Builders of packaging cells need a fast robot to lift small goods (sachets, blister packs, cosmetics) off a belt, turn them and set them down in trays. They want a four-axis delta picking robot that hangs over the belt. Each builder has a favoured make of servo, so the robot is sold as mechanics only. The builder fits and wires the four motors, keeps the spares and pays for repairs under the cell's warranty.

The cells stand in dry halls at 5 to 40 °C, with carton dust and no wash-down, and run two shifts a day. A worn part below the head has to be changed from below, with the robot still bolted to its frame.

The maker is a machining shop that works from bar and plate. It has no money for moulds or dies, and one fitter builds each robot with simple jigs.

| Need | Target or limit |
|---|---|
| Yearly volume | 150 |
| Working diameter | 860 mm |
| Working height over that whole circle | at least 180 mm, with the tool flange 600 to 900 mm under the frame |
| Payload | 1 kg |
| Acceleration with payload | 10 g in the middle, 3.5 g at the rim |
| Load on the tool flange, down or sideways | 150 N |
| Tool rotation | endless, 6 N m peak |
| Free play at the tool | 0.4 mm in the middle, 1 mm at the rim |
| Mass without motors | 25 kg at most |
| Price without motors | 9,000 euros at most |
| Tool flange | ISO 9409-1-31.5-4-M5 |
| Three arm motors | 60 mm pilot 2.5 mm high, four M5 on a 75 mm circle, shaft 14 x 30 mm |
| Tool-axis motor | 50 mm pilot 3 mm high, four M5 on a 70 mm circle, shaft 14 mm |
| Cell frame | M10 screws and 8 mm dowels, drilled to the robot's drawing; 120 mm opening in the middle; M6 earth lead |

The designer's answer:

**Reach and push**

1. *Arms 229 mm, rods 670 mm.* The shoulders lie 80 mm from the centre and the platform's joints 50 mm. The hard place is the lower rim, with the platform 430 mm off centre and 705 mm under the shoulders. For an arm about 100° round from the platform, the rods lean 39° sideways. In that arm's plane they span 519 mm, so arm and rods reach 748 mm where 713 mm is needed. Rods of 650 mm would reach only 722 mm, so nearly straight that the shoulders would hold under 100 N sideways. The upper rim lies at 525 mm, which gives 180 mm of height.

2. *120 N m at each shoulder.* The platform with its joints, the payload, half the rods and the lower telescope come to about 2.65 kg with the arms' share. Sideways at 10 g that takes 260 N. In the middle the rods lean 22.5° and pull on a 220 mm lever, so the busiest shoulder needs 260 / (1.5 x 0.384) x 0.22 = 100 N m. A frame 90 planetary gearbox gives 120 N m, or 313 N and 12 g. At the worst place on the lower rim 150 N sideways puts 0.81 kN along one arm's rods. With their lean counted, they pull on a 139 mm lever: 0.81 x 139 = 113 N m, or 117 N m with the weight. With the platform 20 mm lower the shoulders would hold only about 4 g x 2.65 kg = 105 N, so the working height ends at 705 mm.

3. *Ratio 32, in two stages.* The motor then gives 120 / 32 = 3.75 N m. A single stage of 10 would ask 12 N m, too much for a motor with a 14 mm shaft.

4. *1 arcmin of backlash.* At the elbow that is 0.07 mm, and about 0.2 mm at the tool in the middle. A 3 arcmin grade would leave 0.6 mm and miss the limit. This is where the money goes; the rest has to be cheap.

**Turning the tool without carrying its motor**

5. *Fixed drive and telescopic shaft.* A motor on the platform would add some 1.3 kg and a moving cable, and 313 N would then give only 8 g. So a frame 45 gearbox, ratio 5, stands in the head. It is rated 14 N m against the 6 N m needed, and asks 1.2 N m of its motor. A ball spline between two cardan joints takes the turn down.

6. *Telescope travel.* The joints are 507 mm apart at the top centre and 810 mm at the lower rim. The telescope shuts on a buffer at 500.5 mm. It has no stop as it opens, so the arms can never pull on it; with arms and rods in one line (880 mm) the shaft still fills the upper nut. The cardans lean 40° and allow 48°.

7. *Spindle bearings.* 150 N sideways, 50 mm under the flange, makes 10 N m about the bearings. Two plain ball bearings side by side act 7 mm apart and would see 1.4 kN. A matched angular contact pair, back to back, acts 21.5 mm apart and sees 0.5 kN, or 0.8 kN with the couple of the leaning cardan.

**Rods that pull as hard as they push**

8. *Rod load 1.7 kN.* The rods' lever about the shoulder is 142 mm at the lower rim, and falls to 98 mm where an overrun takes the platform 20 mm lower. 120 N m then gives 1.2 kN in the arm's plane and 1.6 kN along the leaning rods, and one rod of a pair can take nearly all of it. I size for 1.7 kN.

9. *Forks and pins.* Ball cups drawn together by springs are quick to change, but 1.7 kN could prise them off their balls. Each rod end therefore swings on an 8 mm pin in a fork, in two preloaded polymer bushes: 1700 / (2 x 5.5 x 8) = 19 MPa. The bushes need no grease and cost less than needle bearings.

10. *Carbon rods, 16 x 13 mm.* They buckle at π² x 70,000 x 1,815 / 670² = 2.8 kN. Aluminium tube of that size is as stiff but weighs 108 g against 62 g. The arms are 60 x 56 mm carbon tube; 120 N m bends them at 23 MPa. Both are stock tube cut to length, so no mould is needed.

11. *One shaft for each pair of forks.* It turns in two angular contact bearings, back to back, which act 59 mm apart. Counted as square to the shaft, the overhung rod puts 1.7 x 79 / 59 = 2.3 kN on the nearer one. I specify full-complement 71901 bearings with a static rating of 2.4 kN.

**A head that is located once**

12. *Aluminium plates.* In steel the head plates would weigh about 8 kg more and break the mass limit. The top plate alone places the three gearbox brackets, each with a dowel in a hole and a dowel in a slot. The tie plate between them stops 0.5 mm short of each bracket, and the gaps are gauged and shimmed, so it braces without forcing anything.

13. *Stops.* A polyurethane buffer on each arm meets a block under the top plate at 52° up. Downward the controller sets the limit, with the tool flange 842 mm under the frame.

**Making, at 150 a year**

- Plates, brackets, hubs, elbows and motor adapters: 6061, milled from stock. Inner corners take an end mill's radius.
- Platform, forks, rod ends, yokes and tool spindle: 7075, for strength at low mass. One fork serves all twelve places.
- Cross shafts: 42CrMo4, turned, with milled squares, nickel-plated.
- Spiders: 16MnCr5, case-hardened and ground, because needles run on them.
- Bearing retainer and rating plate: laser cut.
- Bought: gearboxes, bearings, ball spline, carbon tubes, bushes, buffers, seals and screws.

**Cables and hoses**

None is fitted. All four motors stand still, so their cables run along the frame. The M6 earth thread lies in a bare face inside the frame's opening. Two M4 holes in each hub take a hose holder.

**Assembly**

1. Bond the rods in one jig, so that their lengths match; bond the arms in another that keeps shoulder and elbow axes parallel.
2. Fit spindle, cross shafts and forks. The forks lie on parallels while their screws are tightened.
3. Join gearbox, adapter, bracket and arm into a shoulder. Screw the stop blocks and then the three shoulders to the top plate.
4. Hold the tie plate on a mandrel, shim it and screw it.
5. Set the drive mount in the tie plate, lower the tool-axis gearbox with its upper cardan onto it through the top plate, and screw it from below.
6. Push in the telescope and the platform, held on a prop, then pin the rods.

For service, the rods unpin. With the tool axis turned 60°, a hex key reaches the upper yoke's screws through a slot in the tie plate and drive mount, and the telescope drops out below.

**Check against the brief**

| Target | Verdict |
|---|---|
| 860 mm diameter | Met at both heights; side pivots use 40° of 46° |
| Height 180 mm, 600 to 900 mm under the frame | Met: 180 mm, from 662 to 842 mm |
| 1 kg at 10 g and 3.5 g | To be tested; estimates 12 g and over 5 g |
| 150 N on the flange | Met, with little in hand sideways: at the worst place on the lower rim it asks 117 N m of a shoulder that gives 120 N m; the spindle is strong enough, with 0.8 kN on a bearing that bears 3.2 kN |
| Endless turn, 6 N m | Endless turn met, and 6 N m met by the 14 N m gearbox; to be tested for the ball spline, which sees 6 / cos 40° = 7.8 N m when the telescope leans |
| Play 0.4 and 1 mm | To be tested; estimates 0.27 mm in the middle, and 0.43 mm at the rim before the pins' play. Pins at the loose end of their fit (0.029 mm) could make 0.42 mm in the middle and about 1.1 mm at the rim, so they must be paired to their forks |
| 25 kg | Met: 21 kg, estimated |
| Service from below | Met for rods, platform and telescope; to be tested for the upper arms and their elbow bearings |
| Two shifts a day, carton dust, 5 to 40 °C | To be tested; the spindle and cross bearings are sealed, but the life of the pivot bushes is unproven, and must be worked out with that of the gearboxes |
| 9,000 euros | Not costed; bought units and the shop's hours must be added up before release. Stock tubes, polymer bushes, one common fork and no moulds serve it |
| Motor, tool and frame interfaces | Met for motors and tool: pilots 60 and 50 mm, M5 on circles of 75, 70 and 31.5 mm, 14 mm clamps. Open for the frame: its M10, 8 mm and M6 holes are there, but raised elbows stand 60 mm above its underside at work and 72 mm at the stops, beyond 125 mm from the centre; the builder must confirm that it leaves them room |
| 150 a year | To be tested against the shop's hours; no dedicated moulds or dies are needed |

Weak spots that stay open:

- The cross bearings have only about 4 per cent in hand on their static rating, before preload and the rods' thrust. Both must be counted, and a larger bearing fitted if it fails.
- At the upper rim the leaning spline shaft passes a bracket by 3.5 mm. An arm that overruns by about 3.6° brings the two together, and no stop on one shoulder prevents that without cutting the reach. The controller must, and the builders have yet to confirm that theirs can.
- Three arms that overrun upward together shut the telescope 6.5 mm above the working space, with an estimated 2.4 kN. Shoulders and circlips carry that, not the clamps, with 1.9 kN on a spindle bearing that bears 3.2 kN. The blow of moving arms comes on top and has to be worked out.
- Downward only the controller stops an arm. Beyond 20 mm of overrun a rod soon sees more than 1.7 kN, so the drives' torque must be limited there.

design.py (build123d, millimetres) builds the pieces and their assembly, and ends with product, the parts list, where each made piece names the folder of its shop programs. Its other words: bodies: what moves as one, the first standing still; joins: how the copies of a body hold; joints: a tree, each at 0 in the pose drawn; stops: copies that meet at the end of a range; loops: pins that close a linkage; couples: gears, screws, belts and cables; order: each copy with the way it comes from, and how far; show: about six seconds of the product at work; stands: false if it is held, hung or bolted down; mounted: what a wall, door or bench holds; part_of: the larger machine; yearly: how many are made in a year; spec: the ratings, loads, sizes and flows of such a product; tools: tool points with their payload; tolerances: datums, sizes and fits that matter, by piece. Part 1 of 3:

FILE: design.py
"""Four-axis delta picking robot, 860 mm working diameter, 1 kg: the mechanics as sold, ready for the buyer's four servo motors."""

from math import asin, cos, degrees, radians, sin, sqrt, tan

from build123d import *


# ---- Linkage. An arm's frame: origin on the shoulder axis, x outward, y along that axis, z up.
ARM_ANGLES = (0, 240, 120)
SHOULDER_R = 80
ARM_L, ARM_DROP = 227, 28  # the elbow axis, out from the shoulder and under the tube's centre line
ROD_L, ROD_SPACING = 670, 100
PLATFORM_R = 50
ARM_UP, ARM_DOWN = 52, 82  # of the tube; the line to the elbow lies 7 lower and runs from -45 to 89
ARMS_HALF_DOWN = 27  # as on any delta, an arm reaches the ends of its range only while the other two stand part of the way down
SPACE_D, SPACE_TOP = 860, 525  # the platform's working space, which is 180 high; 20 lower, the shoulders would hold only 105 N sideways
# In it the tubes swing from -46 to 80, the side pivots 40 of their 46 and the cardans 40 of their 48; the telescope is 507 to 810 long, and passes the brackets by 3.5.
# With 1 kg, a shoulder holds 8 N m at rest; 120 N m give 12 g in the middle and over 5 g at the lower rim, in any direction.
ROD_LEAN = degrees(asin((SHOULDER_R + ARM_L - PLATFORM_R) / ROD_L))
PLATFORM_Z = -ARM_DROP - ROD_L * cos(radians(ROD_LEAN))  # heights count from the shoulder axes

# ---- Fasteners and fits
PITCH = {3: 0.5, 4: 0.7, 5: 0.8, 6: 1, 10: 1.5}
TAP_DRILL = {3: 2.5, 4: 3.3, 5: 4.2, 6: 5, 10: 8.5}
CLEARANCE = {3: 3.4, 4: 4.5, 5: 5.5, 6: 6.6}
COUNTERBORE = {4: 8, 6: 11}
CSK_HEAD, CSK_RIM = 2, 0.3  # DIN 7991: the head, times the thread's diameter, and its rim over the cone
DRILL_POINT = 140
LEAD_IN, SMALL_LEAD_IN = 0.5, 0.3
PILOT_PLAY = 0.02
GLUE_GAP = 0.2  # on the diameter
TUBE_SHORT = 0.5  # arm and rod tubes stop short of one shoulder, so that the bonding jig sets the link's length
DOWEL_PRESS, DOWEL_PLAY = 0.02, 0.05  # a dowel is pressed into one piece, and slides in the other
DOWEL_D, DOWEL_L = 6, 20
SMALL_DOWEL_D, SMALL_DOWEL_L, SMALL_DOWEL_DEPTH = 3, 10, 7
DOWEL_SEAT_D, DOWEL_SLIP_D = DOWEL_D - DOWEL_PRESS, DOWEL_D + DOWEL_PLAY
KEY_B, KEY_L, KEY_SHAFT, KEY_HUB = 3, 16, 1.8, 1.4  # DIN 6885 A, and its depth in shaft and hub

# ---- Gearbox bracket
BRACKET_W, BRACKET_TOP, BRACKET_T = 120, 90, 25
BRACKET_Y = -51  # its inner face
BRACKET_CHAMFER, BRACKET_CHAMFER_ANGLE = 3, 30  # round the inner face; the leaning telescope passes there
BRACKET_CHAMFER_L = BRACKET_CHAMFER / tan(radians(BRACKET_CHAMFER_ANGLE))
FLANGE_OPEN_HOLES = (225, 315)  # these two come through the inner face
FLANGE_THREAD = 15
RECESS_D, RECESS_DEPTH, RECESS_STEP_Z = 120, 5, 35
BRACKET_SCREWS_X, BRACKET_DOWELS_X = (-48, -16, 16, 48), (-32, 32)
FRAME_THREAD, FRAME_DOWEL_DEPTH, FRAME_SINK = 14, 10, 6.5
ZERO_Z, ZERO_X, ZERO_HOLE_D = 67, 35, 9  # seats of the zeroing fixture
ZERO_PIN_D, ZERO_PIN_H, ZERO_PIN_NOSE = 10, 11, 2.5
ZERO_REST_D, ZERO_REST_H, ZERO_KNOCK_OUT_D = 11, 4, 3.3
ZERO_SHANK_D, ZERO_SHANK_L = DOWEL_D + 0.01, 10  # pressed in
TIE_SCREW_X, TIE_SCREW_Z = 53, 43
LABEL_W, LABEL_H, LABEL_T = 47, 35, 0.5

# ---- Top plate and tie plate, from the robot's centre line, and stop blocks, from the shoulder axis
PLATE_T = 20
PLATE_NOTCH_X, PLATE_WING_Y = 100, -95
PLATE_NOTCH_R, PLATE_WING_R, PLATE_BLEND_R = 25, 15, 40
PLATE_HOLE_D = 47
PLATE_DOWEL_DEPTH, PLATE_SLOT_L = 12, 8
CEILING_SCREWS, CEILING_DOWEL, CEILING_DOWEL_D = ((118, -85), (-5, -75)), (60, -85), 8  # M10
EARTH_AT, EARTH_THREAD, EARTH_FACE_D, EARTH_FACE_DEPTH = (25, -45), 12, 14, 0.5  # M6 in a bare spot face, for the cell's earth lead
TIE_T, TIE_EDGE_X = 12, 43
TIE_HOLE_D, TIE_RECESS_DEPTH = 32, 2
TIE_SHIM = (12, 6.1, 0.5)  # DIN 988; the gap to each bracket is gauged, and filled with 0.3 to 0.7
STOP_W, STOP_BACK_X, STOP_BOTTOM, STOP_KNEE = 25, -29, 50, 80
STOP_SCREWS_X = (-21, -8)

# ---- Arm gearbox, frame 90, two stages. z runs from the output face to the motor.
GEAR_FACE_Y = -47
GEAR_D, GEAR_NOSE_Z = 90, 5
GEAR_FLANGE_D, GEAR_FLANGE_T, GEAR_FLANGE_PCD = 118, 7, 109
GEAR_FLANGE_Z = GEAR_FACE_Y - (BRACKET_Y - BRACKET_T + RECESS_DEPTH)
GEAR_RING_Z, GEAR_COVER_Z, GEAR_REAR_Z = 52, 64.5, 82
GEAR_COVER_PCD = 81
OUTPUT_D, OUTPUT_PCD, OUTPUT_PILOT_D, OUTPUT_DOWEL_DEPTH = 63, 50, 31.5, 8  # ISO 9409-1-50-7-M6
OUTPUT_DOWEL_ANGLE = 180
OUTPUT_SEAL, OUTPUT_SEAL_Z = (63, 80, 6), 6  # bore, outside, width
OUTPUT_BEARING, OUTPUT_BEARINGS_Z = (60, 78, 10), (13, 26)
INPUT_BEARING, INPUT_BEARING_Z = (20, 42, 12), 68
GEAR_MODULE, RING_TEETH = 0.8, 84
FAST_SUN, FAST_PLANETS, FAST_Z = 12, 3, (57, 64.5)  # teeth, count, room between the cheeks
SLOW_SUN, SLOW_PLANETS, SLOW_Z = 28, 4, (37, 51)
PLANET_PIN_D, CHEEK_D, CHEEK_T, GEAR_PLAY = 12, 62, 2, 0.1
CLAMP_D, CLAMP_SLIT, CLAMP_SCREW_R, MOTOR_SHAFT_D = 34, 1, 11.5, 14
CLAMP_Z, CLAMP_L, CLAMP_SCREW_SEAT, MOTOR_SHAFT_L = 94, 18, 4, 30

# ---- Motor adapters. Arms: 60 pilot, four M5 on a 75 circle. Axis 4: 50 pilot, four M5 on a 70 circle.
ADAPTER_L, ADAPTER_NECK_D, ADAPTER_NECK_L = 32, 68, 17
ADAPTER_SQUARE, ADAPTER_CORNER = 70, 5
ADAPTER_BORE, ADAPTER_WELL_D, ADAPTER_WELL_DEPTH = 41, 54, 7.5
ADAPTER_PCD, ADAPTER_WINDOW_W = 55, 8
ADAPTER_KEY_HOLE_D, ADAPTER_SPOT_D, ADAPTER_SPOT_DEPTH = 6, 8, 4
MOTOR_PILOT_D, MOTOR_PILOT_DEPTH, MOTOR_PCD = 60, 3, 75
BLOCK_SQUARE, BLOCK_T, BLOCK_CORNER, BLOCK_KEY_HOLE_D, BLOCK_KEY_HOLE_Z = 65, 17, 2, 5, 6
BLOCK_PILOT_D, BLOCK_PILOT_DEPTH, BLOCK_MOTOR_PCD, BLOCK_PCD = 50, 3.5, 70, 52  # for a 60 mm servo, whose spigot is 3 high

# ---- Upper arm
ARM_TUBE_D, ARM_TUBE_FROM, ARM_TUBE_TO = 60, 70, 194
ARM_TUBE_WALL, ARM_SPIGOT_L, ARM_BORE_D = 2, 30, 49
ARM_SPIGOT_D = ARM_TUBE_D - 2 * ARM_TUBE_WALL - GLUE_GAP
HUB_R, HUB_CONE, HUB_BOSS_D = 36, 30, 68
HUB_CAVITY_D, HUB_BORE_FROM, HUB_PILOT_L, HUB_DOWEL_DEPTH = 62, 36, 3, 14
HUB_HOLES_X, HUB_HOLES_Z, HUB_HOLES_DEPTH = 54, 20, 8  # M4, for a hose holder
CAP_D, CAP_T = 66, 1.5
CAP_SPIGOT_D, CAP_SPIGOT_L, CAP_RECESS_D, CAP_FLOOR = HUB_CAVITY_D - 0.1, 6, 54, 4
CAP_RING, CAP_RING_Z, CAP_GROOVE_D, CAP_GROOVE_W = (58, 2), -3.2, 58.5, 2.6  # the O-ring's bore and cord; it goes in greased and is squeezed 12 per cent
CAP_LEAD_IN, CAP_LEAD_ANGLE = 2, 15  # in the hub, for the O-ring
BUFFER_D, BUFFER_H, BUFFER_X = 30, 8, 45
BUFFER_FLOOR = 3
BOSS_R = 15  # round each cross shaft
ELBOW_SLANT, ELBOW_HEEL, ELBOW_ROOT_R = 32.5, 35, 5
ELBOW_KEEL_Z, ELBOW_KEEL_R, ELBOW_VEE, ELBOW_CORNER_R = -16.5, 12, 25, 6.5  # the hollow's vee stays over the cross bore
ELBOW_RIB_X, ELBOW_RIB_Z, ELBOW_RIB_W, ELBOW_WEB_X = -24, 18.5, 10, -40
ELBOW_WEB_T = 3

# ---- Cross shafts, forks and rods
# Two angular contact bearings stand back to back. One is pressed onto its shoulder. The other slides into a deeper seat, onto a shim that is
# gauged to give the pair a light preload; the shoulders carry the thrust both ways, and medium retaining compound takes up that seat's play.
# They only swing, and carry the rods overhung, so they are pivot bearings, filled with balls and without a cage
CROSS_BEARING, CROSS_SHIM = (12, 24, 6), (23.9, 17.1, 1.3)  # 71901; the shim's outside, bore and thickness, which is chosen from 1.15 to 1.45
CROSS_D, CROSS_BORE_D = 14, 20
CROSS_RELIEF_R, CROSS_RELIEF_DEPTH, CROSS_RELIEF_L, CROSS_RELIEF_ANGLE = 0.4, 0.2, 2, 15  # DIN 509 E
CROSS_SEATS = {-1: (CROSS_BEARING[1] - 0.02, CROSS_BEARING[2]), 1: (CROSS_BEARING[1] + 0.03, CROSS_BEARING[2] + CROSS_SHIM[2])}  # diameter and depth on each side
CROSS_FITS = {-1: "N7", 1: "F7"}
CROSS_SQUARE, CROSS_SQUARE_PLAY, CROSS_SQUARE_L = 10, 0.06, 3
FORK_SCREW, FORK_SCREW_L = 6, 25  # tightened to 14 N m
CROSS_FREE_L, CROSS_THREAD = 10, 23  # from the shaft's end; the screw runs free through the journal, and holds behind the shoulder
CROSS_OUTER_Y = ARM_TUBE_D / 2  # the bearings' outer faces
CROSS_INNER_Y = CROSS_OUTER_Y - CROSS_BEARING[2]
CROSS_END_Y = CROSS_OUTER_Y + CROSS_SQUARE_L - 0.2
FORK_W, FORK_H, FORK_FLOOR, FORK_CHAMFER = 24, 18, 13, 0.5
FORK_NOTCH_L, FORK_NOTCH_W, FORK_NOTCH_DEPTH = 13, 2.5, 1  # one fork serves both ends of a shaft, so the notch shows on both sides of the screw
FORK_RING_D, FORK_RING_H, FORK_POCKET_R = 15.5, 0.5, 1.5  # the pocket's flats are 7 wide, the shaft's 6.7
FORK_SEAT = ROD_SPACING / 2 - CROSS_OUTER_Y  # from the pin to the bearing
PIVOT_BUSH = (8, 10, 5.5, 15, 1)  # bore, outside, length, flange, its thickness
EYE_R, EYE_T, EYE_FLATS = 9, 11, 17
FORK_GAP = EYE_T + 2 * PIVOT_BUSH[4] + 0.1
PIN_HEAD_D, PIN_HEAD_T = 12, 1.5
PIN_PLAY, PIN_HEAD_GAP, PIN_STEP_CHAMFER, PIN_THREAD = 0.01, 0.2, 0.2, 12  # g6
PIN_STUB_HOLE_D, PIN_STUB_L = 6, 5.1  # the stub ends inside the outer ear
PIN_D, PIN_STUB_D, PIN_L = PIVOT_BUSH[0] - PIN_PLAY, PIN_STUB_HOLE_D - PIN_PLAY, PIN_HEAD_GAP + (FORK_W + FORK_GAP) / 2
PIN_SOCKET, PIN_SOCKET_DEPTH, PIN_SOCKET_HOLE_D, PIN_SOCKET_HOLE_DEPTH = 3, 3, 3.1, 4.5
WASHER_T = 0.8
ROD_D, ROD_END_L, ROD_FLAT_L, ROD_NECK_Z, ROD_HEAD_D = 16, 41, 32, 7, 21
SCOOP_R, SCOOP_WAIST, SCOOP_Z = 20, 2, 19.5
ROD_WALL, ROD_SPIGOT_L, ROD_END_BORE = 1.5, 28, 9
ROD_SPIGOT_D = ROD_D - 2 * ROD_WALL - GLUE_GAP

# ---- Platform and tool spindle, from the plane of the lower cross shafts
PLATFORM_TOP, PLATFORM_BOTTOM = 5, -10
LUG_GAP, LUG_GAP_X, LUG_GAP_R, LUG_BLEND_R, LUG_HEEL_X, PLATFORM_WEB_R = 22, 38, 7, 9, 34, 12
LUG_SEAL_T, LUG_SEAL_SQUEEZE = 3, 0.2
WELL_D = 56
# A matched pair of angular contact bearings, back to back: the nut draws the inner rings together, which gives their light preload. They act 21.5 apart.
# Each bears 3.2 kN; 1 kg at 15 g, 50 under the flange, and the cardan's couple put 0.8 kN on one.
BEARINGS_TOP, SPINDLE_BEARING = -3.5, (25, 37, 7)  # 71805
RETAINER_NIP = 0.6  # the retainer bears on the outer rings, not on the floor, even if the pair is 0.5 under its width
WELL_Z = BEARINGS_TOP - RETAINER_NIP
SPINDLE_SEAT_Z = BEARINGS_TOP - 2 * SPINDLE_BEARING[2]
NOSE_D, NOSE_LIP_D, NOSE_LIP_T, NOSE_GAP = 43, 34, 1.5, 0.5
RETAINER_D, RETAINER_T, RETAINER_PCD, RETAINER_ANGLE = 55, 3, 47, 60
SPINDLE_JOURNAL_D = SPINDLE_BEARING[0] + 0.01  # k5: the inner rings are pressed on
SPINDLE_SHOULDER_D, STUB_ROOT_R = 28, 0.4
SPINDLE_THREAD, SPINDLE_PITCH, SPINDLE_THREAD_L, SPINDLE_RELIEF_D, SPINDLE_RELIEF_W = 24, 1, 3.3, 22.5, 1.5
LOCK_NUT_D, LOCK_NUT_T, LOCK_NUT_LAND, LOCK_NUT_HOLE_D, LOCK_NUT_HOLE_DEPTH = 32, 3, 0.3, 2, 1.8
TOOL_D, TOOL_T, TOOL_PCD, TOOL_PILOT_D, TOOL_PILOT_DEPTH, TOOL_DOWEL_D = 40, 8, 31.5, 20, 5, 5  # ISO 9409-1-31.5-4-M5; the tool's screws may enter 8
TOOL_Z = SPINDLE_SEAT_Z - NOSE_LIP_T - NOSE_GAP - TOOL_T

# ---- Axis 4 gearbox, frame 45
TURN_FACE_Z, TURN_D, TURN_L, TURN_REAR_D, TURN_REAR_T = 65, 45, 68, 62, 11.5
TURN_PILOT_D, TURN_PILOT_L, TURN_PCD, TURN_COLLAR_D = 32, 2, 38, 15
MOUNT_DOWEL_ANGLE = 285
KEY_WAY_TURN, KEY_WAY_W = 60, 6  # with axis 4 turned so far, a hex key reaches the upper yoke's screws through tie plate and mount
TURN_BEARING, TURN_BEARINGS_Z = (12, 28, 8), (2, 20)  # 7001, back to back
TURN_INPUT_BEARING, TURN_INPUT_BEARING_Z, TURN_CLAMP_L = (20, 32, 7), 60, 14
TURN_MODULE, TURN_RING, TURN_SUN, TURN_PLANETS, TURN_Z, TURN_PIN_D = 0.5, 72, 18, 3, (34, 46), 6

# ---- Cardan joints and telescope. A yoke's z runs from the joint's centre into its hub.
CARDAN_Z = 22
YOKE_D, YOKE_L, YOKE_FLOOR = 27, 40, 15.5
EARS_D, EARS_CONE_Z, EARS_CHAMFER = 31, (7, 16), 1  # the ears swell out round the cups and their circlips
EAR_W, EAR_L, EAR_GAP, EAR_NOSE_R, EAR_ROOT_R, EAR_MOUTH_D = 13, 15, 14, 6, 4, 9.8
EAR_BEVEL, EAR_BEVEL_Z = 1.3, 9  # on their inner edges, where the two yokes pass each other
YOKE_SLIT, YOKE_RELIEF_Z, YOKE_RELIEF_DEPTH = 2, 19.5, 9.5  # the slits are an end mill wide, where a saw would cut them narrower
YOKE_SCREW_R, YOKE_SCREWS_Z, YOKE_SCREW_SEAT = 8.5, (25.5, 34), 4
HUB_YOKE_TURN = 90  # from the slit to the pins
SHAFT_D = 10
SHAFT_END, SHAFT_KEY_Z = 18, 29  # in each yoke
CUP_BORE, CUP_OD, CUP_L, CUP_WALL, CUP_NEEDLE, CUP_N = 5, 9, 9, 0.5, 1.5, 10  # BK0509
CUP_SEAT_D = CUP_OD - 0.02  # R7: it draws the needles in to 0.01 of play on the trunnions
TRUNNION_D, TRUNNION_L = CUP_BORE + 0.01, 26  # m6, and from tip to tip
CUP_END_PLAY = 0.1  # between the two floors and the ground tips; the cups are pressed in until it is left, and a circlip backs each
CUP_OUT = (TRUNNION_L + CUP_END_PLAY) / 2 + CUP_WALL
CUP_GROOVE_D, CUP_GROOVE_W, CUP_GROOVE_OUT = 9.4, 0.9, 14.4  # DIN 472, and its outer flank from the joint's centre
SPIDER_D, SPIDER_L, SPIDER_ROOT_R, SPIDER_MOUTH_D = 8.8, 8.6, 0.5, 6.8  # it passes through a cup's seat
SPLINE_L, SPLINE_GROOVE_R, SPLINE_TIP = 465, 1, 1.5  # from the upper joint's centre to the tip
SPLINE_CLIP_D, SPLINE_CLIP_W = 9.6, 1.1  # the groove of a DIN 471 circlip, which the shaft's yoke stands on
NUT_D, NUT_L, NUT_SEAL, NUT_SEAL_SQUEEZE = 19, 30, (10, 15, 1.5), 0.6
NUT_KEY_L, NUT_KEYSEAT_L, NUT_KEYSEAT_DEPTH, SLEEVE_KEYWAY_DEPTH = 10, 11, 1.5, 1.7
SLEEVE_D, SLEEVE_L, SLEEVE_TIP_D, SLEEVE_TAPER_L = 27, 97, 24.5, 35
SLEEVE_TOP = 449  # over the lower joint's centre
SLEEVE_LAND, SLEEVE_GROOVE_D, SLEEVE_GROOVE_W, SLEEVE_CLIP_T, SLEEVE_WEB = 1.5, 20, 1.1, 1, 2
NUT_SPRING = (18.6, 15.3, 0.25, 1)  # outside, bore, sheet and fitted height, 1.9 when free. Its 25 N hold one nut on the web and the other on the circlip; 15 g and a seal's drag make 10
GREASE_RING_D, GREASE_RING_L, GREASE_RING_BORE = NUT_D - 0.1, 4.3, 12
GREASE_GROOVE_D, GREASE_GROOVE_W, GREASE_HOLE_D = 17, 3, 2
PORT_D, PORT_SINK_D = 4, 6
NIPPLE_D, NIPPLE_L, NIPPLE_BALL_D = PORT_D + 0.03, 4, 2
SLEEVE_SEAT_L = SLEEVE_LAND + SLEEVE_CLIP_T + 2 * NUT_L + GREASE_RING_L + NUT_SPRING[3]
SLEEVE_SOCKET_L = SLEEVE_L - SLEEVE_SEAT_L - SLEEVE_WEB
NUTS_Z = (-SLEEVE_LAND - SLEEVE_CLIP_T - NUT_L, -SLEEVE_SEAT_L)  # their lower ends, from the sleeve's top
PORT_Z = NUTS_Z[0] - GREASE_GROOVE_W / 2
TELESCOPE_D, FITTING_L, FITTING_TIP_D, FITTING_TAPER_L = 20, 74, 24, 35
TELESCOPE_WALL, FITTING_SOCKET_L, FITTING_BORE_Z, FITTING_VENT_D = 1.5, 30, 22, 4
TELESCOPE_BORE = TELESCOPE_D - 2 * TELESCOPE_WALL
STOP_PLATE_D, STOP_PLATE_T, STOP_SPIGOT_D, STOP_SPIGOT_L, STOP_VENT_D = 15, 3, 6.4, 4, 3
CLOSING_BUFFER = (14, 6, 14)  # outside, bore, length
BUFFER_GRIP, BUFFER_SEAT_Z = 0.4, 18.5
LOWER_CARDAN_Z = PLATFORM_Z + YOKE_L
# From centre to centre. Shut, the shaft's tip meets the buffer's plate; the buffer gives 6 before it fills its bore, and the sleeve never reaches the yoke.
TELESCOPE_SHUT = SPLINE_L + STOP_PLATE_T + CLOSING_BUFFER[2] + BUFFER_SEAT_Z
# Nothing stops it from opening, so the arms can never pull on it. With arms and rods in one line, 70 beyond the working space, the shaft still fills the upper nut.
TELESCOPE_OPEN = sqrt((sqrt(ARM_L**2 + ARM_DROP**2) + ROD_L) ** 2 - (SHOULDER_R - PLATFORM_R) ** 2) + CARDAN_Z - YOKE_L
STROKE = [length - CARDAN_Z + LOWER_CARDAN_Z for length in (TELESCOPE_SHUT, TELESCOPE_OPEN)]

UP = (Align.CENTER, Align.CENTER, Align.MIN)
DOWN = (Align.CENTER, Align.CENTER, Align.MAX)


# ---------------------------------------------------------------- Features that many pieces share

def polar(r, angle):
    return r * cos(radians(angle)), r * sin(radians(angle))


def circle_of(pcd, count, start=0):
    return [polar(pcd / 2, start + k * 360 / count) for k in range(count)]


def turned_by(point, angle):
    x, y = polar(1, angle)
    return point[0] * x - point[1] * y, point[0] * y + point[1] * x


def half_section(points):
    """The face that is revolved about Z, from its (diameter, z) corners."""
    return Face(Wire.make_polygon([(d / 2, 0, z) for d, z in points]))


def point_length(d):
    return d / 2 / tan(radians(DRILL_POINT / 2))


def tap_drill_depth(size, thread):
    return thread + 4 * PITCH[size]


class Drilled(BasePartObject):
    """A hole down from the work plane in (diameter, depth) steps, with a countersink of that diameter and the drill's point if asked."""

    def __init__(self, *steps, sink=0, point=False):
        first, (last, bottom) = steps[0][0], steps[-1]
        corners, top = [(0, 0), (sink, 0)] if sink else [(0, 0)], max(sink - first, 0) / 2
        for d, depth in steps:
            corners += [(d, -top), (d, -depth)]
            top = depth
        corners.append((0, -bottom - point * point_length(last)))
        super().__init__(Solid.revolve(half_section(corners), 360, Axis.Z), mode=Mode.SUBTRACT)


class Tapped(Drilled):
    """A blind metric thread with its tap drill's hole."""

    def __init__(self, size, thread):
        super().__init__((size, thread), (TAP_DRILL[size], tap_drill_depth(size, thread)), point=True)


class Keyseat(BasePartObject):
    """The pocket of a parallel key in a round of diameter d about Z, on its -x side."""

    def __init__(self, d, length=KEY_L, depth=KEY_SHAFT):
        floor = Plane((depth - d / 2, 0, 0), x_dir=(0, 0, 1), z_dir=(-1, 0, 0))
        pocket = Solid.make_box(length - KEY_B, KEY_B, KEY_B, floor.shift_origin(floor.from_local_coords((KEY_B / 2 - length / 2, -KEY_B / 2))))
        ends = [Solid.make_cylinder(KEY_B / 2, KEY_B, floor.shift_origin(floor.from_local_coords((side * (length - KEY_B) / 2, 0)))) for side in (-1, 1)]
        super().__init__(pocket.fuse(*ends), mode=Mode.SUBTRACT)


def facing(origin, normal):
    return Plane(origin, z_dir=normal)


def revolved(points):
    with BuildPart() as piece:
        revolve(half_section(points), Axis.Z)
    return piece.part


def tube(outside, bore, length):
    return revolved([(bore, 0), (outside, 0), (outside, length), (bore, length)])


# ---------------------------------------------------------------- Head

PLATE_CORNERS = [  # of one wing, each with its radius
    (PLATE_NOTCH_X, (-PLATE_WING_Y - PLATE_NOTCH_X * cos(radians(30))) / sin(radians(30)), PLATE_BLEND_R),
    (PLATE_NOTCH_X, BRACKET_Y, PLATE_NOTCH_R),
    (SHOULDER_R + BRACKET_W / 2 - BRACKET_CHAMFER, BRACKET_Y, 0),
    (SHOULDER_R + BRACKET_W / 2, BRACKET_Y - BRACKET_CHAMFER_L, 0),
    (SHOULDER_R + BRACKET_W / 2, PLATE_WING_Y, PLATE_WING_R),
]
PLATE_OUTLINE = [(*turned_by(corner, a), corner[2]) for a in ARM_ANGLES for corner in PLATE_CORNERS]
BRACKET_MID_Y = BRACKET_Y - BRACKET_T / 2
PLATE_SCREWS = [turned_by((SHOULDER_R + x, y), a) for a in ARM_ANGLES for xs, y in ((BRACKET_SCREWS_X, BRACKET_MID_Y), (STOP_SCREWS_X, 0)) for x in xs]
PLATE_DOWELS = [turned_by((SHOULDER_R + x, BRACKET_MID_Y), a) for a in ARM_ANGLES for x in BRACKET_DOWELS_X]
PLATE_DOWEL_HOLES, PLATE_DOWEL_SLOTS = PLATE_DOWELS[::2], PLATE_DOWELS[1::2]
PLATE_CEILING_SCREWS = [turned_by(p, a) for a in ARM_ANGLES for p in CEILING_SCREWS]
PLATE_CEILING_DOWELS = [turned_by(CEILING_DOWEL, a) for a in ARM_ANGLES[:2]]


def rounded_outline(corners):
    """A sketch from (x, y, radius) corners."""
    with BuildSketch() as outline:
        Polygon(*[c[:2] for c in corners], align=None)
        for x, y, r in corners:
            if r:
                fillet(outline.vertices().sort_by_distance((x, y, 0))[0], r)
    return outline.sketch


def make_top_plate():
    """Three wings carry the brackets, each placed by a hole and turned by a slot; the arms swing up into the notches between them."""
    with BuildPart() as plate:
        extrude(rounded_outline(PLATE_OUTLINE), PLATE_T, dir=(0, 0, 1))
        with Locations((0, 0, PLATE_T)):
            Drilled((PLATE_HOLE_D, PLATE_T))
            with Locations(*PLATE_SCREWS):
                Drilled((COUNTERBORE[6], FRAME_SINK), (CLEARANCE[6], PLATE_T))
            with Locations(*PLATE_CEILING_SCREWS):
                Drilled((10, PLATE_T))
            with Locations(*PLATE_CEILING_DOWELS):
                Drilled((CEILING_DOWEL_D, PLATE_T), sink=CEILING_DOWEL_D + 2 * LEAD_IN)
        with Locations((*EARTH_AT, PLATE_T - EARTH_FACE_DEPTH)):
            Cylinder(EARTH_FACE_D / 2, EARTH_FACE_DEPTH, align=UP, mode=Mode.SUBTRACT)
            Tapped(6, EARTH_THREAD)
        with Locations(*[facing((*p, 0), (0, 0, -1)) for p in PLATE_DOWEL_HOLES]):
            Drilled((DOWEL_SLIP_D, PLATE_DOWEL_DEPTH), sink=DOWEL_SLIP_D + 2 * LEAD_IN, point=True)
        with BuildSketch():
            with Locations(*[Pos(*p) * Rot(0, 0, a) for p, a in zip(PLATE_DOWEL_SLOTS, ARM_ANGLES)]):
                SlotOverall(PLATE_SLOT_L, DOWEL_SLIP_D)
        extrude(amount=PLATE_DOWEL_DEPTH, mode=Mode.SUBTRACT)
        chamfer(plate.edges(Select.LAST).group_by(Axis.Z)[0], LEAD_IN)
    return plate.part


FLANGE_SCREWS = circle_of(GEAR_FLANGE_PCD, 8)
FLANGE_THROUGH = [polar(GEAR_FLANGE_PCD / 2, a) for a in FLANGE_OPEN_HOLES]
FLANGE_BLIND = [p for p in FLANGE_SCREWS if p not in FLANGE_THROUGH]


def make_gearbox_bracket():
    """Lies on its inner face: x outward, y up, z toward the motor."""
    half = BRACKET_W / 2
    with BuildPart() as bracket:
        with BuildSketch():
            Circle(half)
            Rectangle(BRACKET_W, BRACKET_TOP, align=(Align.CENTER, Align.MIN))
        extrude(amount=BRACKET_T)
        inner = bracket.faces().sort_by(Axis.Z)[0]
        chamfer(inner.edges().sort_by(Axis.Y)[:-1], BRACKET_CHAMFER, BRACKET_CHAMFER_L, reference=inner)
        with BuildSketch(Plane.XY.offset(BRACKET_T)):  # recess for the gearbox's flange
            Circle(RECESS_D / 2)
            with Locations((0, RECESS_STEP_Z)):
                Rectangle(2 * BRACKET_W, BRACKET_W, align=(Align.CENTER, Align.MAX))
        extrude(amount=-RECESS_DEPTH, mode=Mode.SUBTRACT)
        with Locations((0, 0, BRACKET_T - RECESS_DEPTH)):
            Drilled((GEAR_D, BRACKET_T), sink=GEAR_D + 2 * LEAD_IN)
            with Locations(*FLANGE_BLIND):
                Tapped(5, FLANGE_THREAD)
            with Locations(*FLANGE_THROUGH):
                Drilled((5, FLANGE_THREAD), (TAP_DRILL[5], BRACKET_T))
        with Locations((-TIE_SCREW_X, TIE_SCREW_Z, BRACKET_T), (TIE_SCREW_X, TIE_SCREW_Z, BRACKET_T)):
            Drilled((COUNTERBORE[6], FRAME_SINK), (CLEARANCE[6], BRACKET_T))
        with Locations((0, ZERO_Z, BRACKET_T)):
            Drilled((ZERO_HOLE_D, BRACKET_T))
        with Locations((ZERO_X, ZERO_Z, BRACKET_T)):
            Drilled((ZERO_KNOCK_OUT_D, BRACKET_T))
        with Locations(*[facing((side * ZERO_X, ZERO_Z, 0), (0, 0, -1)) for side in (-1, 1)]):
            Drilled((DOWEL_SEAT_D, ZERO_SHANK_L + 3), sink=DOWEL_D + 2 * LEAD_IN, point=True)
        with Locations(*[facing((x, BRACKET_TOP, BRACKET_T / 2), (0, 1, 0)) for x in BRACKET_SCREWS_X]):
            Tapped(6, FRAME_THREAD)
        with Locations(*[facing((x, BRACKET_TOP, BRACKET_T / 2), (0, 1, 0)) for x in BRACKET_DOWELS_X]):
            Drilled((DOWEL_SEAT_D, FRAME_DOWEL_DEPTH + 2), sink=DOWEL_D + 2 * LEAD_IN, point=True)
    return bracket.part


TIE_FACE_Y = BRACKET_Y + TIE_SHIM[2]
TIE_CORNERS = [(TIE_EDGE_X, (-TIE_FACE_Y - TIE_EDGE_X * cos(radians(30))) / sin(radians(30))), (TIE_EDGE_X, TIE_FACE_Y)]
TIE_OUTLINE = [turned_by(corner, a) for a in ARM_ANGLES for corner in TIE_CORNERS]
TIE_SIDE_HOLES = [((*turned_by((SHOULDER_R - TIE_SCREW_X, TIE_FACE_Y), a), TIE_T / 2), (*polar(1, a - 90), 0)) for a in ARM_ANGLES]
MOUNT_SCREWS, MOUNT_DOWEL = circle_of(TURN_PCD, 4, KEY_WAY_TURN), polar(TURN_PCD / 2, MOUNT_DOWEL_ANGLE)
KEY_WAY_Z = [CARDAN_Z + z + side * KEY_WAY_W / 2 for z, side in zip(YOKE_SCREWS_Z, (-1, 1))]  # its floor in the tie plate, its roof in the mount
TIE_KEY_WAY_DEPTH = TIE_SCREW_Z + TIE_T / 2 - KEY_WAY_Z[0]


def make_tie_plate():
    """Braces the three brackets where the top plate has placed them, and carries the axis 4 drive."""
    with BuildPart() as tie:
        with BuildSketch():
            Polygon(*TIE_OUTLINE, align=None)
        extrude(amount=TIE_T, dir=(0, 0, 1))
        with Locations((0, 0, TIE_T)):
            Drilled((TURN_D, TIE_RECESS_DEPTH), sink=TURN_D + 2 * LEAD_IN)
        with Locations((0, 0, TIE_T - TIE_RECESS_DEPTH)):
            Drilled((TIE_HOLE_D, TIE_T), sink=TIE_HOLE_D + 2 * SMALL_LEAD_IN)
            with Locations(*MOUNT_SCREWS):
                Drilled((CLEARANCE[3], TIE_T))
            with Locations(MOUNT_DOWEL):
                Drilled((SMALL_DOWEL_D + DOWEL_PLAY, TIE_T), sink=SMALL_DOWEL_D + 2 * SMALL_LEAD_IN)
        with Locations(Rot(0, 0, KEY_WAY_TURN) * Pos(YOKE_SCREW_R, 0, TIE_T)):
            Box(KEY_WAY_W, 2 * TIE_EDGE_X, TIE_KEY_WAY_DEPTH, align=(Align.CENTER, Align.MIN, Align.MAX), mode=Mode.SUBTRACT)
        with Locations(*[facing(at, normal) for at, normal in TIE_SIDE_HOLES]):
            Tapped(6, FRAME_THREAD)
    return tie.part


def stop_face_x(z):
    """The stop's face is where the top of the buffer lies when the arm is right up."""
    return (z * cos(radians(ARM_UP)) - HUB_R - BUFFER_H) / sin(radians(ARM_UP))


STOP_OUTLINE = [(STOP_BACK_X, STOP_BOTTOM), (stop_face_x(STOP_BOTTOM), STOP_BOTTOM), (stop_face_x(STOP_KNEE), STOP_KNEE), (stop_face_x(STOP_KNEE), BRACKET_TOP), (STOP_BACK_X, BRACKET_TOP)]


def make_stop_block():
    with BuildPart() as block:
        with BuildSketch():
            Polygon(*STOP_OUTLINE, align=None)
        extrude(amount=STOP_W)
        with Locations(*[facing((x, BRACKET_TOP, STOP_W / 2), (0, 1, 0)) for x in STOP_SCREWS_X]):
            Tapped(6, FRAME_THREAD)
    return block.part


def zeroing_seat(d, height, nose):
    with BuildPart() as seat:
        Cylinder(d / 2, height, align=UP)
        chamfer(seat.edges().sort_by(Axis.Z)[-1], nose)
        Cylinder(ZERO_SHANK_D / 2, ZERO_SHANK_L, align=DOWN)
        chamfer(seat.edges().sort_by(Axis.Z)[0], LEAD_IN)
    return seat.part


def make_zeroing_pin():
    return zeroing_seat(ZERO_PIN_D, ZERO_PIN_H, ZERO_PIN_NOSE)


def make_zeroing_rest():
    return zeroing_seat(ZERO_REST_D, ZERO_REST_H, LEAD_IN)


LABEL_X = 1 - BRACKET_W / 2  # its left edge


def make_rating_plate():
    """In the bracket's coordinates; one corner clears the gearbox."""
    with BuildPart() as label:
        with BuildSketch():
            with Locations((LABEL_X, BRACKET_TOP)):
                Rectangle(LABEL_W, LABEL_H, align=(Align.MIN, Align.MAX))
            Circle(RECESS_D / 2, mode=Mode.SUBTRACT)
        extrude(amount=LABEL_T)
    return label.part


def square_outline(side, corner):
    return [turned_by(p, a) for a in (0, 90, 180, 270) for p in ((side / 2, side / 2 - corner), (side / 2 - corner, side / 2))]


ADAPTER_OUTLINE = square_outline(ADAPTER_SQUARE, ADAPTER_CORNER)
ADAPTER_KEY_HOLE_Z = CLAMP_Z - GEAR_REAR_Z
ADAPTER_WINDOW_X = sqrt((ADAPTER_WELL_D / 2 - ADAPTER_WINDOW_W / 2 - 0.5) ** 2 - CLAMP_SCREW_R**2)  # its round end stops just short of the well's wall


def make_motor_adapter():
    with BuildPart() as adapter:
        Cylinder(ADAPTER_NECK_D / 2, ADAPTER_NECK_L, align=UP)
        with BuildSketch(Plane.XY.offset(ADAPTER_NECK_L)):
            Polygon(*ADAPTER_OUTLINE, align=None)
        extrude(amount=ADAPTER_L - ADAPTER_NECK_L)
        with Locations((0, 0, ADAPTER_L)):
            Drilled((MOTOR_PILOT_D, MOTOR_PILOT_DEPTH), (ADAPTER_WELL_D, ADAPTER_WELL_DEPTH), (ADAPTER_BORE, ADAPTER_L), sink=MOTOR_PILOT_D + 2 * LEAD_IN)
            with Locations(*circle_of(ADAPTER_PCD, 4)):
                Drilled((COUNTERBORE[4], ADAPTER_WELL_DEPTH), (CLEARANCE[4], ADAPTER_L))
            with Locations(*circle_of(MOTOR_PCD, 4, 45)):
                Drilled((5, ADAPTER_L - ADAPTER_NECK_L))
        with Locations(facing((0, 0, 0), (0, 0, -1))):
            Drilled((ADAPTER_BORE, 1), sink=ADAPTER_BORE + 2 * LEAD_IN)
        with Locations(facing((ADAPTER_NECK_D / 2, CLAMP_SCREW_R, ADAPTER_KEY_HOLE_Z), (1, 0, 0))):  # for the clamp screw's key
            Drilled((ADAPTER_SPOT_D, ADAPTER_SPOT_DEPTH), (ADAPTER_KEY_HOLE_D, ADAPTER_NECK_D / 2))
        with BuildSketch(Plane.XY.offset(ADAPTER_KEY_HOLE_Z)):  # the key's way lies open in the well's floor
            with Locations((ADAPTER_WINDOW_X / 2, CLAMP_SCREW_R)):
                SlotCenterToCenter(ADAPTER_WINDOW_X, ADAPTER_WINDOW_W)
        extrude(amount=ADAPTER_L, mode=Mode.SUBTRACT)
    return adapter.part


BLOCK_OUTLINE = square_outline(BLOCK_SQUARE, BLOCK_CORNER)


def make_drive_block():
    """The motor adapter of axis 4."""
    with BuildPart() as block:
        with BuildSketch():
            Polygon(*BLOCK_OUTLINE, align=None)
        extrude(amount=BLOCK_T)
        with Locations((0, 0, BLOCK_T)):
            Drilled((BLOCK_PILOT_D, BLOCK_PILOT_DEPTH), (ADAPTER_BORE, BLOCK_T), sink=BLOCK_PILOT_D + 2 * LEAD_IN)
            with Locations(*circle_of(BLOCK_PCD, 4)):
                Drilled((COUNTERBORE[4], ADAPTER_WELL_DEPTH), (CLEARANCE[4], BLOCK_T))
            with Locations(*circle_of(BLOCK_MOTOR_PCD, 4, 45)):
                Drilled((5, BLOCK_T))
        with Locations(facing((0, 0, 0), (0, 0, -1))):
            Drilled((ADAPTER_BORE, 1), sink=ADAPTER_BORE + 2 * LEAD_IN)
        with Locations(facing((CLAMP_SCREW_R, -BLOCK_SQUARE / 2, BLOCK_KEY_HOLE_Z), (0, -1, 0))):
            Drilled((BLOCK_KEY_HOLE_D, BLOCK_SQUARE / 2))
    return block.part


MOUNT_D, MOUNT_L = TURN_D - PILOT_PLAY, TURN_FACE_Z - TIE_SCREW_Z - TIE_T / 2 + TIE_RECESS_DEPTH
MOUNT_KEY_WAY_H = KEY_WAY_Z[1] - TURN_FACE_Z + MOUNT_L


def make_drive_mount():
    """Round the first yoke. It stands in the tie plate's recess, clocked by a dowel; four screws pass up through both into the axis 4 gearbox."""
    with BuildPart() as mount:
        Cylinder(MOUNT_D / 2, MOUNT_L, align=UP)
        chamfer(mount.edges().sort_by(Axis.Z)[0], SMALL_LEAD_IN)
        with Locations((0, 0, MOUNT_L)):
            Drilled((TURN_PILOT_D, MOUNT_L), sink=TURN_PILOT_D + 2 * SMALL_LEAD_IN)
            with Locations(*MOUNT_SCREWS):
                Drilled((CLEARANCE[3], MOUNT_L))
        with Locations(facing((*MOUNT_DOWEL, 0), (0, 0, -1))):
            Drilled((SMALL_DOWEL_D - DOWEL_PRESS, SMALL_DOWEL_DEPTH), sink=SMALL_DOWEL_D + 2 * SMALL_LEAD_IN, point=True)
        with Locations(Rot(0, 0, KEY_WAY_TURN) * Pos(YOKE_SCREW_R, 0, 0)):
            Box(KEY_WAY_W, MOUNT_D, MOUNT_KEY_WAY_H, align=(Align.CENTER, Align.MIN, Align.MIN), mode=Mode.SUBTRACT)
    return mount.part


# ---------------------------------------------------------------- Upper arm, in the arm's frame

HUB_SIDE = ARM_TUBE_D / 2
HUB_SCREWS = circle_of(OUTPUT_PCD, 8, OUTPUT_DOWEL_ANGLE)[1:]
HUB_DOWEL = polar(OUTPUT_PCD / 2, OUTPUT_DOWEL_ANGLE)
HUB_PILOT_D = OUTPUT_PILOT_D - PILOT_PLAY
HUB_MOUTH_D = HUB_CAVITY_D + 2 * CAP_LEAD_IN * tan(radians(CAP_LEAD_ANGLE))
HUB_CONE_FOOT_R = 50  # beyond the hub's corners
HUB_CONE_FOOT_X = ARM_TUBE_FROM - (HUB_CONE_FOOT_R - HUB_SIDE) / tan(radians(HUB_CONE))


def make_arm_hub():
    gear_side = Plane((0, GEAR_FACE_Y, 0), x_dir=(1, 0, 0), z_dir=(0, -1, 0))
    with BuildPart() as hub:
        with BuildSketch(Plane.XZ):
            Circle(HUB_R)
            Rectangle(ARM_TUBE_FROM, 2 * HUB_R, align=(Align.MIN, Align.CENTER))
        extrude(amount=HUB_SIDE, both=True)
        with BuildSketch():  # the cone down to the tube
            Polygon((HUB_CONE_FOOT_X, HUB_CONE_FOOT_R), (ARM_TUBE_FROM + 1, HUB_SIDE - tan(radians(HUB_CONE))), (ARM_TUBE_FROM + 1, HUB_CONE_FOOT_R), align=None)
        revolve(axis=Axis.X, mode=Mode.SUBTRACT)
        with Locations(facing((ARM_TUBE_FROM, 0, 0), (1, 0, 0))):
            Cylinder(ARM_SPIGOT_D / 2, ARM_SPIGOT_L, align=UP)
        chamfer(hub.faces().sort_by(Axis.X)[-1].edges(), LEAD_IN)
        with Locations(gear_side):
            Cylinder(HUB_BOSS_D / 2, -GEAR_FACE_Y - HUB_SIDE, align=DOWN)
            Cylinder(HUB_PILOT_D / 2, HUB_PILOT_L, align=UP)
        chamfer(hub.faces().sort_by(Axis.Y)[0].edges(), LEAD_IN)
        with Locations(gear_side):
            with Locations(*HUB_SCREWS):
                Drilled((CLEARANCE[6], -GEAR_FACE_Y))
            with Locations(HUB_DOWEL):
                Drilled((DOWEL_SLIP_D, HUB_DOWEL_DEPTH), sink=DOWEL_SLIP_D + 2 * LEAD_IN, point=True)
        with Locations(facing((0, HUB_SIDE, 0), (0, 1, 0))):
            Drilled((HUB_CAVITY_D, 2 * HUB_SIDE))
            Cone(HUB_CAVITY_D / 2, HUB_MOUTH_D / 2, CAP_LEAD_IN, align=DOWN, mode=Mode.SUBTRACT)
        with Locations(facing((ARM_TUBE_FROM + ARM_SPIGOT_L, 0, 0), (1, 0, 0))):
            Drilled((ARM_BORE_D, ARM_TUBE_FROM + ARM_SPIGOT_L - HUB_BORE_FROM))
        with Locations(*[facing((HUB_HOLES_X, HUB_SIDE, side * HUB_HOLES_Z), (0, 1, 0)) for side in (-1, 1)]):
            Tapped(4, HUB_HOLES_DEPTH)
        with Locations((BUFFER_X, 0, HUB_R)):
            Drilled((5, HUB_R))
    return hub.part


def make_hub_cap():
    """Pushed into the hub, where its O-ring keeps it. The thread in its middle vents the arm and takes a screw to pull it out."""
    with BuildPart() as cap:
        Cylinder(CAP_D / 2, CAP_T, align=UP)
        Cylinder(CAP_SPIGOT_D / 2, CAP_SPIGOT_L, align=DOWN)
        chamfer(cap.edges().sort_by(Axis.Z)[0], LEAD_IN)
        with Locations((0, 0, CAP_RING_Z - CAP_GROOVE_W / 2)):
            add(tube(CAP_D, CAP_GROOVE_D, CAP_GROOVE_W), mode=Mode.SUBTRACT)
        with Locations((0, 0, CAP_T - CAP_FLOOR)):
            Drilled((CAP_RECESS_D, CAP_SPIGOT_L))
        with Locations((0, 0, CAP_T)):
            Drilled((4, CAP_FLOOR))
    return cap.part


def make_cap_ring():
    bore, cord = CAP_RING
    with BuildPart() as ring:
        Torus((bore + cord) / 2, cord / 2)
    return ring.part


def make_arm_buffer():
    """The steel washer that is moulded into its floor is drawn in one with the rubber"""
    return revolved([(CLEARANCE[5], 0), (BUFFER_D, 0), (BUFFER_D, BUFFER_H), (COUNTERBORE[6], BUFFER_H), (COUNTERBORE[6], BUFFER_FLOOR), (CLEARANCE[5], BUFFER_FLOOR)])


ELBOW_COLLAR_X = ARM_TUBE_TO - ARM_L  # the elbow's origin is on the tube's centre line, over the cross shaft
ELBOW_TOP = ARM_TUBE_D / 2 + 1


def slant_x(z):
    """The slanted end is tangent to the boss."""
    return (BOSS_R - (z + ARM_DROP) * sin(radians(ELBOW_SLANT))) / cos(radians(ELBOW_SLANT))


ELBOW_HEEL_Z = -ARM_DROP - BOSS_R * (1 - sin(radians(ELBOW_HEEL))) / cos(radians(ELBOW_HEEL))
ELBOW_SIDE = [  # heel, the boss from there to the slant, and the top of the slant, as (x, z)
    (-BOSS_R, ELBOW_HEEL_Z), *[(x, z - ARM_DROP) for x, z in (polar(BOSS_R, a) for a in (-90 - ELBOW_HEEL, -45, ELBOW_SLANT))], (slant_x(ELBOW_TOP), ELBOW_TOP)]


def elbow_hollow(rib):
    """Seen along the tube: round above and a vee below, with or without the rib in its roof."""
    r, slope = ARM_BORE_D / 2, tan(radians(ELBOW_VEE))
    apex = ELBOW_KEEL_Z + ELBOW_KEEL_R * (1 - 1 / cos(radians(ELBOW_VEE)))
    with BuildSketch() as hollow:
        with Locations(Rot(0, 0, -90)):
            Circle(r)
        Polygon((0, apex), (2 * r, apex + 2 * r * slope), (0, 4 * r), (-2 * r, apex + 2 * r * slope), align=None, mode=Mode.INTERSECT)
        if rib:
            half = ELBOW_RIB_W / 2
            Polygon((-half, ELBOW_RIB_Z), (half, ELBOW_RIB_Z), (half + r, ELBOW_RIB_Z + r), (-half - r, ELBOW_RIB_Z + r), align=None, mode=Mode.SUBTRACT)
        fillet([v for v in hollow.vertices() if v.X**2 + v.Y**2 > (r - 0.1) ** 2], ELBOW_CORNER_R)
        fillet(hollow.vertices().sort_by(Axis.Y)[0], ELBOW_KEEL_R)
    return hollow.sketch


class CrossSeat(Drilled):
    """The seat of that side's cross bearing with its shoulder, and the bore on to the middle."""

    def __init__(self, side):
        d, depth = CROSS_SEATS[side]
        super().__init__((d, depth), (CROSS_BORE_D, CROSS_OUTER_Y), sink=d + 2 * LEAD_IN)

def make_elbow():
    r, start = ARM_TUBE_D / 2, ELBOW_COLLAR_X - ARM_SPIGOT_L
    with BuildPart() as elbow:
        with BuildSketch(Plane.YZ.offset(ELBOW_COLLAR_X)):  # round above, flat sides below
            Circle(r)
            Rectangle(2 * r, ARM_DROP + BOSS_R + 1, align=(Align.CENTER, Align.MAX))
        extrude(amount=BOSS_R - ELBOW_COLLAR_X + 1)
        with BuildSketch(Plane.XZ) as collar:  # the collar is round up to the boss
            with Locations((-BOSS_R, -r)):
                Rectangle(r, r, align=(Align.MAX, Align.MAX))
            fillet(collar.vertices().sort_by_distance((0, 0, 0))[0], ELBOW_ROOT_R)
        revolve(axis=Axis.X, mode=Mode.SUBTRACT)
        with BuildSketch(Plane.XZ):  # seen from the side
            with BuildLine():
                Polyline(ELBOW_SIDE[3], ELBOW_SIDE[4], (start, ELBOW_TOP), (start, ELBOW_HEEL_Z), ELBOW_SIDE[0], ELBOW_SIDE[1])
                ThreePointArc(*ELBOW_SIDE[1:4])
            make_face()
        extrude(amount=r + 1, both=True, mode=Mode.INTERSECT)
        with Locations(facing((start, 0, 0), (1, 0, 0))):
            Cylinder(ARM_SPIGOT_D / 2, ARM_SPIGOT_L, align=UP)
        chamfer(elbow.faces().sort_by(Axis.X)[0].edges(), LEAD_IN)
        with Locations(facing((start, 0, 0), (-1, 0, 0))):
            Drilled((ARM_BORE_D, ELBOW_WEB_X - ELBOW_WEB_T - start))
        for x, rib in ((ELBOW_RIB_X, False), (ELBOW_WEB_X, True)):
            extrude(Plane.YZ.offset(x) * elbow_hollow(rib), BOSS_R - x, dir=(1, 0, 0), mode=Mode.SUBTRACT)
        for side in CROSS_SEATS:
            with Locations(facing((0, side * r, -ARM_DROP), (0, side, 0))):
                CrossSeat(side)
    return elbow.part


# ---------------------------------------------------------------- Cross shafts, forks and rods

CROSS_RELIEF_D, CROSS_RELIEF_RAMP = CROSS_BEARING[0] - 2 * CROSS_RELIEF_DEPTH, CROSS_RELIEF_DEPTH / tan(radians(CROSS_RELIEF_ANGLE))


def make_cross_shaft():
    """Along z. A square at each end takes a fork; the two are laid in one plane, within the squares' play, before their screws are tightened."""
    journal, relief_end = CROSS_BEARING[0], CROSS_INNER_Y + CROSS_RELIEF_L
    with BuildPart() as shaft:
        revolve(half_section([
            (0, 0), (CROSS_D, 0), (CROSS_D, CROSS_INNER_Y), (CROSS_RELIEF_D, CROSS_INNER_Y), (CROSS_RELIEF_D, relief_end - CROSS_RELIEF_RAMP),
            (journal, relief_end), (journal, CROSS_END_Y), (0, CROSS_END_Y)]), Axis.Z)
        rims = shaft.edges().filter_by(GeomType.CIRCLE).group_by(Axis.Z)
        fillet(rims[1].sort_by(SortBy.RADIUS)[0], CROSS_RELIEF_R)
        chamfer(shaft.edges().sort_by(Axis.Z)[-1], LEAD_IN)
        with BuildSketch(Plane.XY.offset(CROSS_END_Y)):
            Circle(CROSS_D / 2)
            Rectangle(CROSS_SQUARE - CROSS_SQUARE_PLAY, CROSS_SQUARE - CROSS_SQUARE_PLAY, mode=Mode.SUBTRACT)
        extrude(amount=-CROSS_SQUARE_L, mode=Mode.SUBTRACT)
        with Locations((0, 0, CROSS_END_Y)):
            Drilled((CLEARANCE[FORK_SCREW], CROSS_FREE_L), point=True)
            Tapped(FORK_SCREW, CROSS_THREAD)
        mirror(about=Plane.XY)
    return shaft.part


def make_fork():
    """The pin lies along x through the origin; the cross shaft comes from -y."""
    seat = Plane.XZ.offset(FORK_SEAT)
    with BuildPart() as fork:
        with BuildSketch(Plane.YZ):
            Circle(FORK_H / 2)
            Rectangle(FORK_SEAT - FORK_RING_H, FORK_H, align=(Align.MAX, Align.CENTER))
        extrude(amount=FORK_W / 2, both=True)
        chamfer(fork.edges().group_by(Axis.Y)[0], FORK_CHAMFER)
        with Locations(seat):  # bears on the inner ring only
            Cylinder(FORK_RING_D / 2, FORK_RING_H, align=DOWN)
        with BuildSketch(seat):
            RectangleRounded(CROSS_SQUARE, CROSS_SQUARE, FORK_POCKET_R)
        extrude(amount=-CROSS_SQUARE_L, mode=Mode.SUBTRACT)
        chamfer(fork.faces().sort_by(Axis.Y)[0].inner_wires()[0].edges(), SMALL_LEAD_IN)
        Box(FORK_GAP, 2 * FORK_FLOOR, FORK_H, mode=Mode.SUBTRACT)
        with Locations(facing((0, -FORK_FLOOR, 0), (0, 1, 0))):
            Drilled((CLEARANCE[FORK_SCREW], FORK_SEAT), sink=CSK_HEAD * FORK_SCREW)
        with Locations(facing((-FORK_W / 2, 0, 0), (-1, 0, 0))):
            Drilled((PIVOT_BUSH[0], FORK_W / 2), (PIN_STUB_HOLE_D, FORK_W), sink=PIVOT_BUSH[0] + 2 * SMALL_LEAD_IN)
        with BuildSketch(Plane.YZ.offset(FORK_W / 2)):
            SlotOverall(FORK_NOTCH_L, FORK_NOTCH_W, rotation=90)
        extrude(amount=-FORK_NOTCH_DEPTH, mode=Mode.SUBTRACT)
    return fork.part


def make_pivot_pin():
    """Its screw draws the step against the outer ear only, so the fork isn't pinched; a key in the head holds it meanwhile."""
    with BuildPart() as pin:
        Cylinder(PIN_HEAD_D / 2, PIN_HEAD_T, align=UP)
        Cylinder(PIN_D / 2, PIN_L, align=DOWN)
        chamfer(pin.edges().sort_by(Axis.Z)[-1], LEAD_IN)
        chamfer(pin.edges().sort_by(Axis.Z)[0], PIN_STEP_CHAMFER)
        Cylinder(PIN_STUB_D / 2, PIN_L + PIN_STUB_L, align=DOWN)
        chamfer(pin.edges().sort_by(Axis.Z)[0], SMALL_LEAD_IN)
        with Locations(facing((0, 0, -PIN_L - PIN_STUB_L), (0, 0, -1))):
            Tapped(4, PIN_THREAD)
        with Locations((0, 0, PIN_HEAD_T)):
            Drilled((PIN_SOCKET_HOLE_D, PIN_SOCKET_HOLE_DEPTH), point=True)
        with BuildSketch(Plane.XY.offset(PIN_HEAD_T)):
            RegularPolygon(PIN_SOCKET / 2, 6, major_radius=False)
        extrude(amount=-PIN_SOCKET_DEPTH, mode=Mode.SUBTRACT)
    return pin.part


SCOOP_Y = -SCOOP_WAIST - SCOOP_R
ROD_END_TOP, ROD_HEAD_Z = ROD_END_L + ROD_SPIGOT_L, ROD_NECK_Z - (ROD_HEAD_D - ROD_D) / 2


def make_rod_end():
    """The pin lies along x, the tube on +z. The scoop on -y clears the fork and the boss at full swing."""
    with BuildPart() as end:
        revolve(half_section([(0, -EYE_R - 1), (ROD_HEAD_D, -EYE_R - 1), (ROD_HEAD_D, ROD_HEAD_Z), (ROD_D, ROD_NECK_Z), (ROD_D, ROD_END_L), (0, ROD_END_L)]), Axis.Z)
        with BuildSketch(Plane.YZ):  # the eye, with a flat on each side
            Circle(EYE_R)
            Rectangle(2 * EYE_R, ROD_END_L, align=(Align.CENTER, Align.MIN))
            Rectangle(EYE_FLATS, 2 * ROD_END_L, mode=Mode.INTERSECT)
        extrude(amount=ROD_D, both=True, mode=Mode.INTERSECT)
        with BuildSketch(Plane.XZ):  # the cheeks run out at 45 degrees under the collar
            Polygon((EYE_T / 2, -ROD_D), (EYE_T / 2 + ROD_D, -ROD_D), (EYE_T / 2 + ROD_D, ROD_FLAT_L + ROD_D), (EYE_T / 2, ROD_FLAT_L), align=None)
            mirror(about=Plane.YZ)
        extrude(amount=ROD_D, both=True, mode=Mode.SUBTRACT)
        with Locations((0, 0, ROD_END_L)):
            Cylinder(ROD_SPIGOT_D / 2, ROD_SPIGOT_L, align=UP)
        chamfer(end.edges().sort_by(Axis.Z)[-1], LEAD_IN)
        with BuildSketch(Plane.YZ):
            with Locations((SCOOP_Y, SCOOP_Z)):
                Circle(SCOOP_R)
        extrude(amount=ROD_D, both=True, mode=Mode.SUBTRACT)
        with Locations(*[facing((side * EYE_T / 2, 0, 0), (side, 0, 0)) for side in (-1, 1)]):
            Drilled((PIVOT_BUSH[1], EYE_T / 2), sink=PIVOT_BUSH[1] + 2 * LEAD_IN)
        with Locations((0, 0, ROD_END_TOP)):
            Drilled((ROD_END_BORE, ROD_SPIGOT_L), point=True)
    return end.part


# ---------------------------------------------------------------- Platform and tool spindle

LEG_HALF = ARM_TUBE_D / 2
PLATFORM_CORNERS = [(LEG_HALF / tan(radians(60)), LEG_HALF, PLATFORM_WEB_R), (PLATFORM_R + BOSS_R + 1, LEG_HALF, 0), (PLATFORM_R + BOSS_R + 1, LUG_GAP / 2, 0), (LUG_GAP_X, LUG_GAP / 2, LUG_GAP_R)]
PLATFORM_OUTLINE = [(*turned_by(c, a), c[2]) for a in ARM_ANGLES for c in PLATFORM_CORNERS + [(x, -y, r) for x, y, r in PLATFORM_CORNERS[:0:-1]]]
RETAINER_SCREWS = circle_of(RETAINER_PCD, 3, RETAINER_ANGLE)


LUG_BLEND_X = PLATFORM_R - sqrt((BOSS_R + LUG_BLEND_R) ** 2 - (PLATFORM_TOP + LUG_BLEND_R) ** 2)
LUG_TOUCH = tuple(c + (v - c) * BOSS_R / (BOSS_R + LUG_BLEND_R) for c, v in ((PLATFORM_R, LUG_BLEND_X), (0, PLATFORM_TOP + LUG_BLEND_R)))  # where the blend meets the lug
